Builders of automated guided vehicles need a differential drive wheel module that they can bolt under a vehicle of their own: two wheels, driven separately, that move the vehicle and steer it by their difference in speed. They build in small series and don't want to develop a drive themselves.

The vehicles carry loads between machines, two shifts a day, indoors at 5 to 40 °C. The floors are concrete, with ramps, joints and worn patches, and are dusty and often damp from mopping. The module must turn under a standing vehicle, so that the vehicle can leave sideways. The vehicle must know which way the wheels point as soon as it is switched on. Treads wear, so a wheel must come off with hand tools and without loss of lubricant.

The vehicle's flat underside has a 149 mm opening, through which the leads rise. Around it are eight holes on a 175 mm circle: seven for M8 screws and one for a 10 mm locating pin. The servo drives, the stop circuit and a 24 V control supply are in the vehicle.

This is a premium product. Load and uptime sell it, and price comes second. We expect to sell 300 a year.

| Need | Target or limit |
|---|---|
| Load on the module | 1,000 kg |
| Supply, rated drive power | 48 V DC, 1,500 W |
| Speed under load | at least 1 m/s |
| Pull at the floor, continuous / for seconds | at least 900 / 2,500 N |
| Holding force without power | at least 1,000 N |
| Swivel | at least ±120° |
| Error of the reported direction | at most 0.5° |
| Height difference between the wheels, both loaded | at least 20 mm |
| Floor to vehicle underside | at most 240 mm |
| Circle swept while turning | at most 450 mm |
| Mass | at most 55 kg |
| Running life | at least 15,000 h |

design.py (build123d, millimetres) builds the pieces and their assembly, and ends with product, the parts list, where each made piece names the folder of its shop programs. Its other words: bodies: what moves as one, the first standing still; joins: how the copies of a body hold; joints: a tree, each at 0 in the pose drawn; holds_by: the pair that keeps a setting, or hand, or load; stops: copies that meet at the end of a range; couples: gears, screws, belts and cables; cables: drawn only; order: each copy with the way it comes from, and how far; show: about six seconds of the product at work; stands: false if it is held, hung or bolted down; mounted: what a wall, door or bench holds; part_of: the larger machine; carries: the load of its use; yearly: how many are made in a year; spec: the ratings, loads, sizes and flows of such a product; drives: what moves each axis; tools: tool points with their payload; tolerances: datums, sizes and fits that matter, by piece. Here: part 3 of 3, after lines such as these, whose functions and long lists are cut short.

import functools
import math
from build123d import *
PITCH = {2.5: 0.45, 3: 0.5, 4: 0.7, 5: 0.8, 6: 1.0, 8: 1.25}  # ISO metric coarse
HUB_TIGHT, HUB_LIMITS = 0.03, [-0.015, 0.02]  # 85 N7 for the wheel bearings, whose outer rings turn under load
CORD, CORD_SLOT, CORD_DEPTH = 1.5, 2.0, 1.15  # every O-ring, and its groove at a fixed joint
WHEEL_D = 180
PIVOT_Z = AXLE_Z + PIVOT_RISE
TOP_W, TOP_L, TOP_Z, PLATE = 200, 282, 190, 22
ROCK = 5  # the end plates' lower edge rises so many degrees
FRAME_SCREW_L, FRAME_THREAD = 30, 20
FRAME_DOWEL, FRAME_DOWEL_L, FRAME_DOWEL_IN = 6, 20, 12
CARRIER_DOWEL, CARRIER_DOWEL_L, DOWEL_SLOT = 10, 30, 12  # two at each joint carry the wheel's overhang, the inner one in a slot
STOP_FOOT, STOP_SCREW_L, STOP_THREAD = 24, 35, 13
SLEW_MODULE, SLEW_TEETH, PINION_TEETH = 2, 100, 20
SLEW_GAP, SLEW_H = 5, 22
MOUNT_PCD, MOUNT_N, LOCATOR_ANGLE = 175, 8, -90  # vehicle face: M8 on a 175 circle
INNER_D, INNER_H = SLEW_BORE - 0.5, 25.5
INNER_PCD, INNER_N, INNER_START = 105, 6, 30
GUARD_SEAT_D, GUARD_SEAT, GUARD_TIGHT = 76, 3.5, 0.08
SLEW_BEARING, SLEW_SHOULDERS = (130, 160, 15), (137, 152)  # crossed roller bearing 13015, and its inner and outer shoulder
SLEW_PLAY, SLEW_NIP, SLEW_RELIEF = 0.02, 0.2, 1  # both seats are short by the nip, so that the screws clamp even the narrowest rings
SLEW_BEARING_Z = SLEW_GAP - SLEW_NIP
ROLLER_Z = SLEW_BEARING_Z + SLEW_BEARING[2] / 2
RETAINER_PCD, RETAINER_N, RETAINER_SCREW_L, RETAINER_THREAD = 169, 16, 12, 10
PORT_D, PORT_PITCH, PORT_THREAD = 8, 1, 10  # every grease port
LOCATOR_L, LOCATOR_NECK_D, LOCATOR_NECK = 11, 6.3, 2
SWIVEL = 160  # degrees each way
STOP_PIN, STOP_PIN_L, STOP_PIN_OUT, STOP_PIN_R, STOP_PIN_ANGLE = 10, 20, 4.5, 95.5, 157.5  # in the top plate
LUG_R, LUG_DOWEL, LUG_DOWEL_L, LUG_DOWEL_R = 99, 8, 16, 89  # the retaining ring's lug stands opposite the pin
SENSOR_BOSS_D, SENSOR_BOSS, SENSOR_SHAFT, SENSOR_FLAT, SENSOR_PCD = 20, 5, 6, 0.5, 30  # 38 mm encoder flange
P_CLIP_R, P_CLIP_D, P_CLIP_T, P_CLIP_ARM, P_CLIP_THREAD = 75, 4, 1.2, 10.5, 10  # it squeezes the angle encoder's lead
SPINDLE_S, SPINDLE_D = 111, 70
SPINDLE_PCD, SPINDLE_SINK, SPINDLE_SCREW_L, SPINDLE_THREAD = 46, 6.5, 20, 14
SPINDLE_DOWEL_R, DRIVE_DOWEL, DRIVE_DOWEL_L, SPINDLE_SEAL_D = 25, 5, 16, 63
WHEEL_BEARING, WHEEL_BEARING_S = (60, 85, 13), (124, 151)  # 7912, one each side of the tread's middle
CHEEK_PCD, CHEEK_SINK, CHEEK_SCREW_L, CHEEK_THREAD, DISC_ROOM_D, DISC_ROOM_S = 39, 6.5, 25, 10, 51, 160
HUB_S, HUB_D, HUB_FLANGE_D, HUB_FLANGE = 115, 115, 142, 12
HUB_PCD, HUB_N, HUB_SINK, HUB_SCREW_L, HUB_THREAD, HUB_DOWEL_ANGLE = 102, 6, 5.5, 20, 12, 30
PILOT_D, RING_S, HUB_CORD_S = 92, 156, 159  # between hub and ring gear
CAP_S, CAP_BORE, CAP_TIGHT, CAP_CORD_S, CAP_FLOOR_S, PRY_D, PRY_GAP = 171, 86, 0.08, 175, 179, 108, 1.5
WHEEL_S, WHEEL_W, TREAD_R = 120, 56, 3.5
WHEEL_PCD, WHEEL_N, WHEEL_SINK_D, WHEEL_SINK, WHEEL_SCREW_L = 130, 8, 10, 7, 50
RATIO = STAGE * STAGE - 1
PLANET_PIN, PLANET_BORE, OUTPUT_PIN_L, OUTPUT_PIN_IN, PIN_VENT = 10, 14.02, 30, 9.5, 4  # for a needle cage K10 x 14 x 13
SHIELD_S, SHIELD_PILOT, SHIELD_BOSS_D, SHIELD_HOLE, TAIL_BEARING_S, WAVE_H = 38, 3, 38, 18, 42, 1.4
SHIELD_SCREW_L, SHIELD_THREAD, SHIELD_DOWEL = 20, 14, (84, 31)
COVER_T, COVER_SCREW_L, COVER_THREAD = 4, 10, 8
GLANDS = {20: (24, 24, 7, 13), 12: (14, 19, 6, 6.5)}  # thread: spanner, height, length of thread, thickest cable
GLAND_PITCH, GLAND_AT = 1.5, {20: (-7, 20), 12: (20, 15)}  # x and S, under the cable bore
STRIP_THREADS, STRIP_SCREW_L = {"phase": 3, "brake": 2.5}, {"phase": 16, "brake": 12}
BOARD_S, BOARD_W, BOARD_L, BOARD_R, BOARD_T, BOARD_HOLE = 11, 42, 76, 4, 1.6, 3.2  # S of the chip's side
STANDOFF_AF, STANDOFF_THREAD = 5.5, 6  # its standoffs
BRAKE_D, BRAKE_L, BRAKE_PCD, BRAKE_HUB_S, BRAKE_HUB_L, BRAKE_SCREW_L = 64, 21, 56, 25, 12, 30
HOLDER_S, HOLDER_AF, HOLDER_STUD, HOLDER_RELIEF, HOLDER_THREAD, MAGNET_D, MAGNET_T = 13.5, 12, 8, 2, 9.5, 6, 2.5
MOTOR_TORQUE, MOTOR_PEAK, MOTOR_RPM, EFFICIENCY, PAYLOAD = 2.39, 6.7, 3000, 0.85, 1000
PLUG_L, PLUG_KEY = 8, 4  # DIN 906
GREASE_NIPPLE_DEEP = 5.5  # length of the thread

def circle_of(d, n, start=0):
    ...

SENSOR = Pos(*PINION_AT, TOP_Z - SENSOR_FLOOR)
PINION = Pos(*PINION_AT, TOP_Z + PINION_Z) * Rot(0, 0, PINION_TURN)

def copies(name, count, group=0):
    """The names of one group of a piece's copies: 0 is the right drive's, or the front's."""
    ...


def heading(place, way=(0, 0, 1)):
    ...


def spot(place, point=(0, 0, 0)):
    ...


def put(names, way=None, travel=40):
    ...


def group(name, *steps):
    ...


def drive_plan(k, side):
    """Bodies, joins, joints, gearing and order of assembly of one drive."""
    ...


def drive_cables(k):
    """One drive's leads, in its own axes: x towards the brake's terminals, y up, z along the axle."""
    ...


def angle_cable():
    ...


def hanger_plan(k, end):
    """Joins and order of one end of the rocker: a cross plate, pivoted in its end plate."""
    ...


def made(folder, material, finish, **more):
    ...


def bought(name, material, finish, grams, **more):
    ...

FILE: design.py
def screw(d, length, finish="zinc steel"):
    return {"bought": f"ISO4762 M{d}x{length}", "finish": finish}


def dowel(d, length):
    return bought(f"hardened dowel pin {d} m6 x {length}, steel, ISO 8734", "hardened steel, 60 HRC", "ground steel", round(d * d * length * 0.00616, 1))


def thread(male, d, pitch, start, end, at=(0, 0)):
    return {"male": male, "d": d, "pitch": pitch, "from": [*at, start], "to": [*at, end]}


def limits(size, d, *heights, ra=1.6, **more):
    """The limits of a piece's round seats of one diameter, at these heights on its axis."""
    return {"general": "ISO 2768-mK", "features": [{"at": [d / 2, 0, z], "size": size, "ra": ra} for z in heights], **more}


def gland(d, cables, grams):
    return bought(f"brass EMC cable gland M{d} x 1.5, cable {cables} mm, IP68", "brass", "nickel", grams, threads=[thread(True, d, GLAND_PITCH, 0, -GLANDS[d][2])])


UP, DOWN = [0, 0, 1], [0, 0, -1]
BLACK, BLACK_ALUMINIUM = "blackened steel", "black anodised"
C45, CRMO, CASE_STEEL, ALUMINIUM, ACETAL = "steel C45", "alloy steel 42CrMo4", "case-hardening steel 16MnCr5", "aluminium 6061-T6", "acetal (POM)"
MOTOR = "frameless servo motor 70 x 35, bore 40, 48 V, 750 W, 2.39 N m, 19 A, 3000 rpm, with thermistor"
BRAKE = "spring-applied servo brake 2.5 N m, 24 V, 10 W, bore 10, 64 x 21, flange"
ENCODER = "absolute multi-turn rotary encoder 38 mm, shaft 6, 24 V, CANopen"
SLEWING = "crossed roller bearing 130 x 160 x 15, split inner ring, sealed, 46.7 kN"
ANGULAR = "angular contact ball bearing 7912, 60 x 85 x 13, 25 degrees"
NEEDLE = "drawn cup needle bearing HK0808, 8 x 12 x 8"
RIGHT, LEFT = drive_plan(0, "right"), drive_plan(1, "left")
FRONT, REAR = hanger_plan(0, "front"), hanger_plan(1, "rear")
WHEEL_PEAK = round(MOTOR_PEAK * RATIO * EFFICIENCY)
SPIN = (2 * WHEEL_S + WHEEL_W) / WHEEL_D  # wheel degrees for each degree of swivel

product = {
    "name": "AGV differential drive wheel module",
    "yearly": 300,
    "part_of": "automated guided vehicle",
    "stands": False,  # it hangs under the vehicle
    "mounted": ["Toothed ring-1"],
    "pieces": {
        "Toothed ring": made("toothed_ring", C45, BLACK),
        "Retaining ring": made("retaining_ring", "structural steel S355", BLACK),
        "Inner ring": made("inner_ring", C45, BLACK),
        "Seat ring": made("seat_ring", C45, BLACK),
        "Bore guard": made("bore_guard", C45, BLACK),
        "Locating pin": made("locating_pin", "stainless steel 303", "stainless steel", threads=[thread(True, 8, PITCH[8], -LOCATOR_NECK, -LOCATOR_L)]),
        "Pinion": made("pinion", C45, BLACK),
        "Top plate": made("top_plate", C45, BLACK),
        "End plate": made("end_plate", C45, BLACK),
        "Pivot ring": made("pivot_ring", ACETAL, "#232b8c plastic"),
        "Thrust washer": made("thrust_washer", "phosphor bronze", "bronze"),
        "Pivot pin": made("pivot_pin", C45, BLACK),
        "Cross plate": made("cross_plate", C45, BLACK),
        "Motor housing": made("motor_housing", ALUMINIUM, BLACK_ALUMINIUM),
        "Rocker stop": made("rocker_stop", ALUMINIUM, BLACK_ALUMINIUM),
        "Rotor shaft": made("rotor_shaft", CRMO, "steel", threads=[thread(False, 4, PITCH[4], 0, HOLDER_THREAD)]),
        "End shield": made("end_shield", ALUMINIUM, BLACK_ALUMINIUM),
        "Lead bush": made("lead_bush", ACETAL, "white plastic"),
        "Motor cover": made("motor_cover", ALUMINIUM, BLACK_ALUMINIUM),
        "Magnet holder": made("magnet_holder", "brass C360", "brass",
                              threads=[thread(True, 4, PITCH[4], BRAKE_HUB_S - HOLDER_S + HOLDER_RELIEF, BRAKE_HUB_S - HOLDER_S + HOLDER_STUD)]),
        "Encoder board": made("encoder_board", "FR4", "green"),
        "Spindle": made("spindle", CRMO, BLACK),
        "Cheek": made("cheek", CRMO, "steel"),
        "Hub": made("hub", CRMO, BLACK),
        "Ring gear": made("ring_gear", CRMO, BLACK),
        "Hub cap": made("hub_cap", C45, BLACK),
        "Planet": made("planet", CASE_STEEL, "steel"),

        "Input planet": made("input_planet", CASE_STEEL, "steel"),
        "Input pin": made("input_pin", CASE_STEEL, "steel"),
        "Output sun": made("output_sun", CASE_STEEL, "steel"),
        "Planet carrier": made("planet_carrier", CRMO, "steel"),
        "Sun shaft": made("sun_shaft", CASE_STEEL, "steel"),
        "Wheel core": made("wheel_core", ALUMINIUM, "aluminium"),
        "Tread": made("tread", "TPU", "#e05a32 plastic"),
        # The cap screws are class 10.9, and every screw has a patch of medium thread locker.
        "Frame screw": screw(8, FRAME_SCREW_L),
        "Ring screw": screw(8, FRAME_SCREW_L),
        "Carrier screw": screw(8, FRAME_SCREW_L),
        "Retainer screw": {"bought": f"ISO10642 M4x{RETAINER_SCREW_L}", "finish": BLACK},
        "Clip screw": screw(4, 10),
        "Encoder screw": screw(3, 8, BLACK),
        "Stop screw": screw(6, STOP_SCREW_L),
        "Brake screw": screw(3, BRAKE_SCREW_L),
        "Board screw": {"bought": "ISO7380 M3x6"},
        "Phase terminal screw": screw(STRIP_THREADS["phase"], STRIP_SCREW_L["phase"]),
        "Control terminal screw": screw(STRIP_THREADS["brake"], STRIP_SCREW_L["brake"]),
        "Shield screw": screw(5, SHIELD_SCREW_L),
        "Cover screw": {"bought": f"ISO10642 M3x{COVER_SCREW_L}", "finish": BLACK},
        "Cheek screw": screw(6, CHEEK_SCREW_L),
        "Spindle screw": screw(6, SPINDLE_SCREW_L),
        "Hub screw": screw(5, HUB_SCREW_L),
        "Wheel screw": screw(5, WHEEL_SCREW_L),
        "Set screw": {"bought": "ISO4026 M3x6", "finish": BLACK},
        "Frame dowel": dowel(FRAME_DOWEL, FRAME_DOWEL_L),
        "Ring dowel": dowel(FRAME_DOWEL, FRAME_DOWEL_L),
        "Carrier dowel": dowel(CARRIER_DOWEL, CARRIER_DOWEL_L),
        "Lug dowel": dowel(LUG_DOWEL, LUG_DOWEL_L),
        "Stop pin": dowel(STOP_PIN, STOP_PIN_L),
        "Shield dowel": dowel(DRIVE_DOWEL, DRIVE_DOWEL_L),
        "Spindle dowel": dowel(DRIVE_DOWEL, DRIVE_DOWEL_L),
        "Hub dowel": dowel(DRIVE_DOWEL, DRIVE_DOWEL_L),
        "Output pin": dowel(PLANET_PIN, OUTPUT_PIN_L),
        "Slewing bearing outer": bought(SLEWING, "bearing steel", "ground steel", 330),
        "Slewing bearing inner": bought(SLEWING, "bearing steel", "ground steel", 390),
        "Case seal": {"bought": f"ORING {int(PILOT_D - 2 * CORD_DEPTH)}x{CORD}"},  # drawn stretched into its groove
        "Cap seal": {"bought": f"ORING {int(CAP_BORE - 2 * CORD_DEPTH)}x{CORD}"},  # likewise
        "Spindle seal": {"bought": f"ORING {SPINDLE_SEAL_D}x{CORD}"},
        "Shield seal": bought("O-ring 126 x 1.5, NBR", "rubber NBR", "black rubber", 0.9),
        "Cover seal": bought("O-ring 142 x 1.5, NBR", "rubber NBR", "black rubber", 1),
        "Motor seal": bought("rotary shaft seal 14 x 24 x 7, type A, nbr", "rubber", "black rubber", 4.8),
        "Hub seal": bought("rotary shaft seal 70 x 85 x 8, type AS, with dust lip, nbr", "rubber", "black rubber", 24),
        "Shaft bearing outer": {"bought": "BEARING 6902"},
        "Shaft bearing inner": {"bought": "BEARING 6902"},
        "Tail bearing outer": {"bought": "BEARING 6001"},  # it floats in the end shield, against the wave washer
        "Tail bearing inner": {"bought": "BEARING 6001"},
        "Wheel bearing outer": bought(ANGULAR, "bearing steel", "ground steel", 94),
        "Wheel bearing inner": bought(ANGULAR, "bearing steel", "ground steel", 74),
        "Wheel bearing balls": bought(ANGULAR, "steel balls in a brass cage", "brass", 41),
        "Needle cup": bought(NEEDLE, "case-hardened sheet steel", "bright steel", 1.49),
        "Needles": bought(NEEDLE, "bearing steel 100Cr6 needles in a steel cage", "bright steel", 1.22),
        "Shim": bought("shim ring 8 x 14 x 0.5, steel, DIN 988", "steel strip, cold rolled", "steel", 0.4),
        "Needle cage": bought("needle roller and cage assembly K10 x 14 x 13", "bearing steel 100Cr6 needles in a polyamide cage", "bright steel", 4.6),
        "Output shim": bought("shim ring 10 x 16 x 0.3, steel, DIN 988", "steel strip, cold rolled", "steel", 0.3),
        "Pivot bush": bought("wrapped composite bush 35 x 39 x 20", "mild steel strip with sintered bronze and PTFE lining", "tin-plated steel", 35),
        "Circlip": bought("shaft circlip DIN 471 35 x 1.5, groove 33 x 1.6", "spring steel", BLACK, 4.1, flexible=True),
        "Wave washer": bought("wave spring washer for bearing 6001, 27.6 x 23 x 0.3, free height 2.4, 40 N at 1.4", "spring steel", "bright steel", 0.43, flexible=True),
        "Brake key": bought("parallel key DIN6885 A 3 x 3 x 10, steel C45", C45, "bright steel", 0.66),
        "Encoder magnet": {"bought": f"MAGNET {MAGNET_D}x{MAGNET_T}"},  # magnetised across its diameter
        "Stator": bought(MOTOR, "laminated silicon steel", "steel", 385),
        "Stator windings": bought(MOTOR, "copper, potted", "copper", 100),
        "Rotor": bought(MOTOR, "steel ring with neodymium magnets", "nickel", 200),
        "Brake": bought(BRAKE, "mild steel S235", "zinc steel", 350),
        "Brake disc": bought(BRAKE, "steel hub, aluminium disc with linings", "black plastic", 30),
        "Angle encoder": bought(ENCODER, "aluminium", BLACK_ALUMINIUM, 110,
                                threads=[thread(False, 3, PITCH[3], 0, -7, at) for at in circle_of(SENSOR_PCD, 3)]),
        "Angle encoder shaft": bought(ENCODER, "stainless steel 303", "stainless steel", 8),
        "Phase terminals": bought("terminal strip, 3 poles, 10 mm2, 450 V, 57 A", "PA6, brass inserts", "white plastic", 24.5),
        "Control terminals": bought("terminal strip, 4 poles, 2.5 mm2, 450 V, 24 A", "PA6, brass inserts", "white plastic", 8.8),
        "Standoff": bought(f"hexagon standoff M3 x {SHIELD_S - BOARD_S}, male and female, {STANDOFF_AF} across flats, brass", "brass", "nickel", 6,
                           threads=[thread(True, 3, PITCH[3], 0, -STANDOFF_THREAD),
                                    thread(False, 3, PITCH[3], SHIELD_S - BOARD_S, SHIELD_S - BOARD_S - STANDOFF_THREAD)]),
        "Power gland": gland(20, "7 to 13", 47),
        "Signal gland": gland(12, "3 to 6.5", 14.8),
        "Grease nipple": bought("grease nipple M8x1, DIN 71412 A, straight", "zinc steel", "zinc steel", 4.4,
                                threads=[thread(True, PORT_D, PORT_PITCH, -GREASE_NIPPLE_DEEP, 0)]),
        "Grease plug": bought("taper screw plug DIN906 M8x1, steel, hexagon socket 4", "steel", "zinc steel", 2.5, threads=[thread(True, PORT_D, PORT_PITCH, -PLUG_L, 0)]),
        "Cable clip": bought(f"nylon P-clip {P_CLIP_D} mm, 10 wide, M4, black", "pa6", "black plastic", 0.6, flexible=True),
    },
    "tolerances": {
        "Hub": limits(HUB_LIMITS, WHEEL_BEARING[1] - HUB_TIGHT, *[s + WHEEL_BEARING[2] / 2 - HUB_S for s in WHEEL_BEARING_S], ra=0.8,
                      datums=[[(HUB_D + WHEEL_PCD) / 4, 0, HUB_FLANGE], [(WHEEL_BEARING[1] - HUB_TIGHT) / 2, 0, WHEEL_BEARING_S[0] - HUB_S]]),  # flange, bearing seat
        "Spindle": limits("h6", WHEEL_BEARING[0], WHEEL_BEARING_S[0] + WHEEL_BEARING[2] / 2 - SPINDLE_S, ra=0.4),
        # The hub cap and the bore guard hold by their press fits alone.
        "Ring gear": limits("js7", CAP_BORE + CAP_TIGHT, *[CAP_CORD_S + way * CORD_SLOT - RING_S for way in (-1, 1)]),
        "Hub cap": limits("H7", CAP_BORE, CAP_CORD_S - CAP_S),
        "Bore guard": limits("js7", GUARD_SEAT_D + GUARD_TIGHT, -GUARD_SEAT / 2),
        "Inner ring": limits("H7", GUARD_SEAT_D, INNER_H - GUARD_SEAT / 2,
                             datums=[[(SLEW_BEARING[0] + SLEW_SHOULDERS[0]) / 4, 0, SLEW_BEARING_Z + SLEW_BEARING[2]],
                                     [(SLEW_BEARING[0] - SLEW_PLAY) / 2, 0, ROLLER_Z]]),  # the bearing's shoulder and seat
    },
    # Balls, needles, cages and loose washers creep round in use; each is listed with one of its races or faces
    "bodies": {
        "mount": ["Toothed ring-1", "Slewing bearing outer-1", "Retaining ring-1", "Lug dowel-1", "Locating pin-1", *copies("Retainer screw", RETAINER_N)],
        "frame": ["Top plate-1", "Inner ring-1", "Slewing bearing inner-1", "Seat ring-1", "Bore guard-1", "Ring dowel-1", "Stop pin-1", "Grease nipple-1",
                  "Cable clip-1", "Clip screw-1", "Angle encoder-1", *copies("Ring screw", INNER_N), *copies("Frame screw", 8), *copies("Encoder screw", 3),
                  *copies("Frame dowel", 4), *copies("Stop screw", 4), *[copy for name in ("Rocker stop", "End plate", "Pivot bush") for copy in copies(name, 2)]],
        "pinion": ["Pinion-1", "Set screw-1", "Angle encoder shaft-1"],
        "carrier": [*[copy for name in ("Cross plate", "Pivot pin", "Thrust washer", "Pivot ring", "Circlip") for copy in copies(name, 2)],
                    *copies("Carrier screw", 16), *RIGHT["fixed"], *LEFT["fixed"]],
        **RIGHT["bodies"], **LEFT["bodies"],
    },
    "joins": [["Bore guard-1", "Inner ring-1", "press"], ["Ring dowel-1", "Top plate-1", "press"], ["Stop pin-1", "Top plate-1", "press"],
              ["Lug dowel-1", "Toothed ring-1", "press"], *FRONT["joins"], *REAR["joins"], *RIGHT["joins"], *LEFT["joins"]],
    "joints": [
        {"name": "swivel", "type": "hinge", "on": "mount", "moves": "frame", "at": [0, 0, TOP_Z + ROLLER_Z], "axis": UP, "range": [-SWIVEL, SWIVEL],
         "holds_by": "load"},  # the two wheels steer and hold it by their grip on the floor
        {"name": "pinion", "type": "hinge", "on": "frame", "moves": "pinion", "at": spot(SENSOR), "axis": UP},
        {"name": "rocker", "type": "hinge", "on": "frame", "moves": "carrier", "at": [0, 0, PIVOT_Z], "axis": [0, 1, 0], "range": [-ROCK, ROCK],
         "holds_by": "load"},  # it follows the floor
        *RIGHT["joints"], *LEFT["joints"]],
    "stops": [*[{"joint": "swivel", "at": way * SWIVEL, "between": ["Stop pin-1", "Retaining ring-1"]} for way in (-1, 1)],
              {"joint": "rocker", "at": -ROCK, "between": ["Motor housing-1", "Rocker stop-1"]},
              {"joint": "rocker", "at": ROCK, "between": ["Motor housing-2", "Rocker stop-2"]}],
    "couples": [{"follows": "pinion", "drive": "swivel", "ratio": SLEW_TEETH / PINION_TEETH, "between": ["Pinion-1", "Toothed ring-1"]},
                *RIGHT["couples"], *LEFT["couples"]],
    "drives": [{"joint": f"{side} wheel", "by": [f"Stator-{k}", f"Rotor-{k}"], "rated": round(MOTOR_TORQUE * RATIO * EFFICIENCY, 1),
                "peak": WHEEL_PEAK, "speed": MOTOR_RPM * 6 / RATIO, "brake": True} for k, side in ((1, "right"), (2, "left"))],
    "carries": [{"on": ["Tread-1", "Tread-2"], "newtons": round(PAYLOAD * 9.81), "way": UP}],  # the floor, under the rated load
    "tools": [{"on": "Toothed ring-1", "at": [0, 0, TOP_Z + SLEW_GAP + SLEW_H], "payload_kg": PAYLOAD}],
    # Five leads rise through the open bore. They are torsion cable and run on free for 1 m, which takes up swivel and rocking, to keyed plugs in the vehicle;
    # like the vehicle's harness, that length is left undrawn
    # The vehicle fuses each rail at its source. The glands grip the leads and bond their screens, and so the module, to its chassis.
    # 48 V, 2 x 19 A (53 A peak): the vehicle's dual servo drive > power cable, 3 x 2.5 mm2 and two pairs > phase terminals > U, V, W of each stator.
    # 24 V, 2 x 0.42 A, halved once the brake is released: the drive's brake outputs > the first pair > control terminals > each brake.
    # The second pair returns each winding's thermistor to the drive, through the same terminals.
    # 5 V, 2 x 0.15 A: the drive's encoder ports > signal cable > keyed plug on the encoder board; A, B, Z and the angle return as RS-422 pairs.
    # 24 V, 0.05 A: the vehicle's control supply and CANopen > the angle encoder's own cable.
    # The vehicle's stop button takes the torque off both drives and drops both brakes together.
    "cables": [*drive_cables(0), *drive_cables(1), angle_cable()],
    # The rocker is built and wired on the bench. It goes under the top plate whole, its leads ahead of it through the bore.
    "order": [
        put("Top plate-1"), put(["Ring dowel-1", "Stop pin-1"], UP), put("Grease nipple-1", [1, 0, 0]),
        put(copies("Rocker stop", 2), DOWN), put(copies("Stop screw", 4), DOWN, 50),
        group("slewing ring", put("Toothed ring-1"), put("Lug dowel-1", DOWN), put(["Slewing bearing outer-1", "Slewing bearing inner-1"], DOWN),
              put("Retaining ring-1", DOWN), put(copies("Retainer screw", RETAINER_N), DOWN), put("Locating pin-1", UP),
              group("inner ring", put("Inner ring-1"), put("Bore guard-1", UP)), put("@inner ring", UP, 60), put("Seat ring-1", DOWN)),
        put("@slewing ring", UP, 60), put(copies("Ring screw", INNER_N), UP),
        {"put": ["Angle encoder-1", "Angle encoder shaft-1"], "path": [[0, 0, -20.5], [60, 0, 0]]}, put(copies("Encoder screw", 3), UP), put("Pinion-1", UP),
        put("Set screw-1", heading(PINION, (1, 0, 0)), 20), put("Cable clip-1", DOWN), put("Clip screw-1", DOWN),
        group("rocker", RIGHT["order"], put("@right drive"), *FRONT["cross"], put(copies("Carrier screw", 4, 1), FRONT["out"]),
              LEFT["order"], put("@left drive", REAR["out"]), put(copies("Carrier screw", 4), FRONT["out"]),
              *REAR["cross"], put(copies("Carrier screw", 8, 1), REAR["out"]), *FRONT["pivot"], *REAR["pivot"]),
        put("@rocker", DOWN, 90), put(copies("Frame screw", 8), UP)],
    "show": [
        {"move": {"left wheel": -360, "right wheel": -360}, "seconds": 1.5},
        {"move": {"swivel": 90, "left wheel": -360 + 90 * SPIN, "right wheel": -360 - 90 * SPIN}, "seconds": 1.2},
        {"move": {"rocker": ROCK}, "seconds": 0.5},
        {"move": {"rocker": -ROCK}, "seconds": 0.7},
        {"move": {"rocker": 0, "swivel": -90, "left wheel": -360 - 90 * SPIN, "right wheel": -360 + 90 * SPIN}, "seconds": 1.6},
        {"move": {"swivel": 0, "left wheel": -360, "right wheel": -360}, "seconds": 1}],
    "spec": {
        "grams": 47000,
        "volts": 48, "watts": 1500,
        "loads": [{"joint": "swivel", "newton_metres": round(WHEEL_PEAK * 2 * SPIN)}],  # both wheels at peak torque against the stop
        "mates": [["Toothed ring-1", f"PCD {MOUNT_PCD}"]]},
}
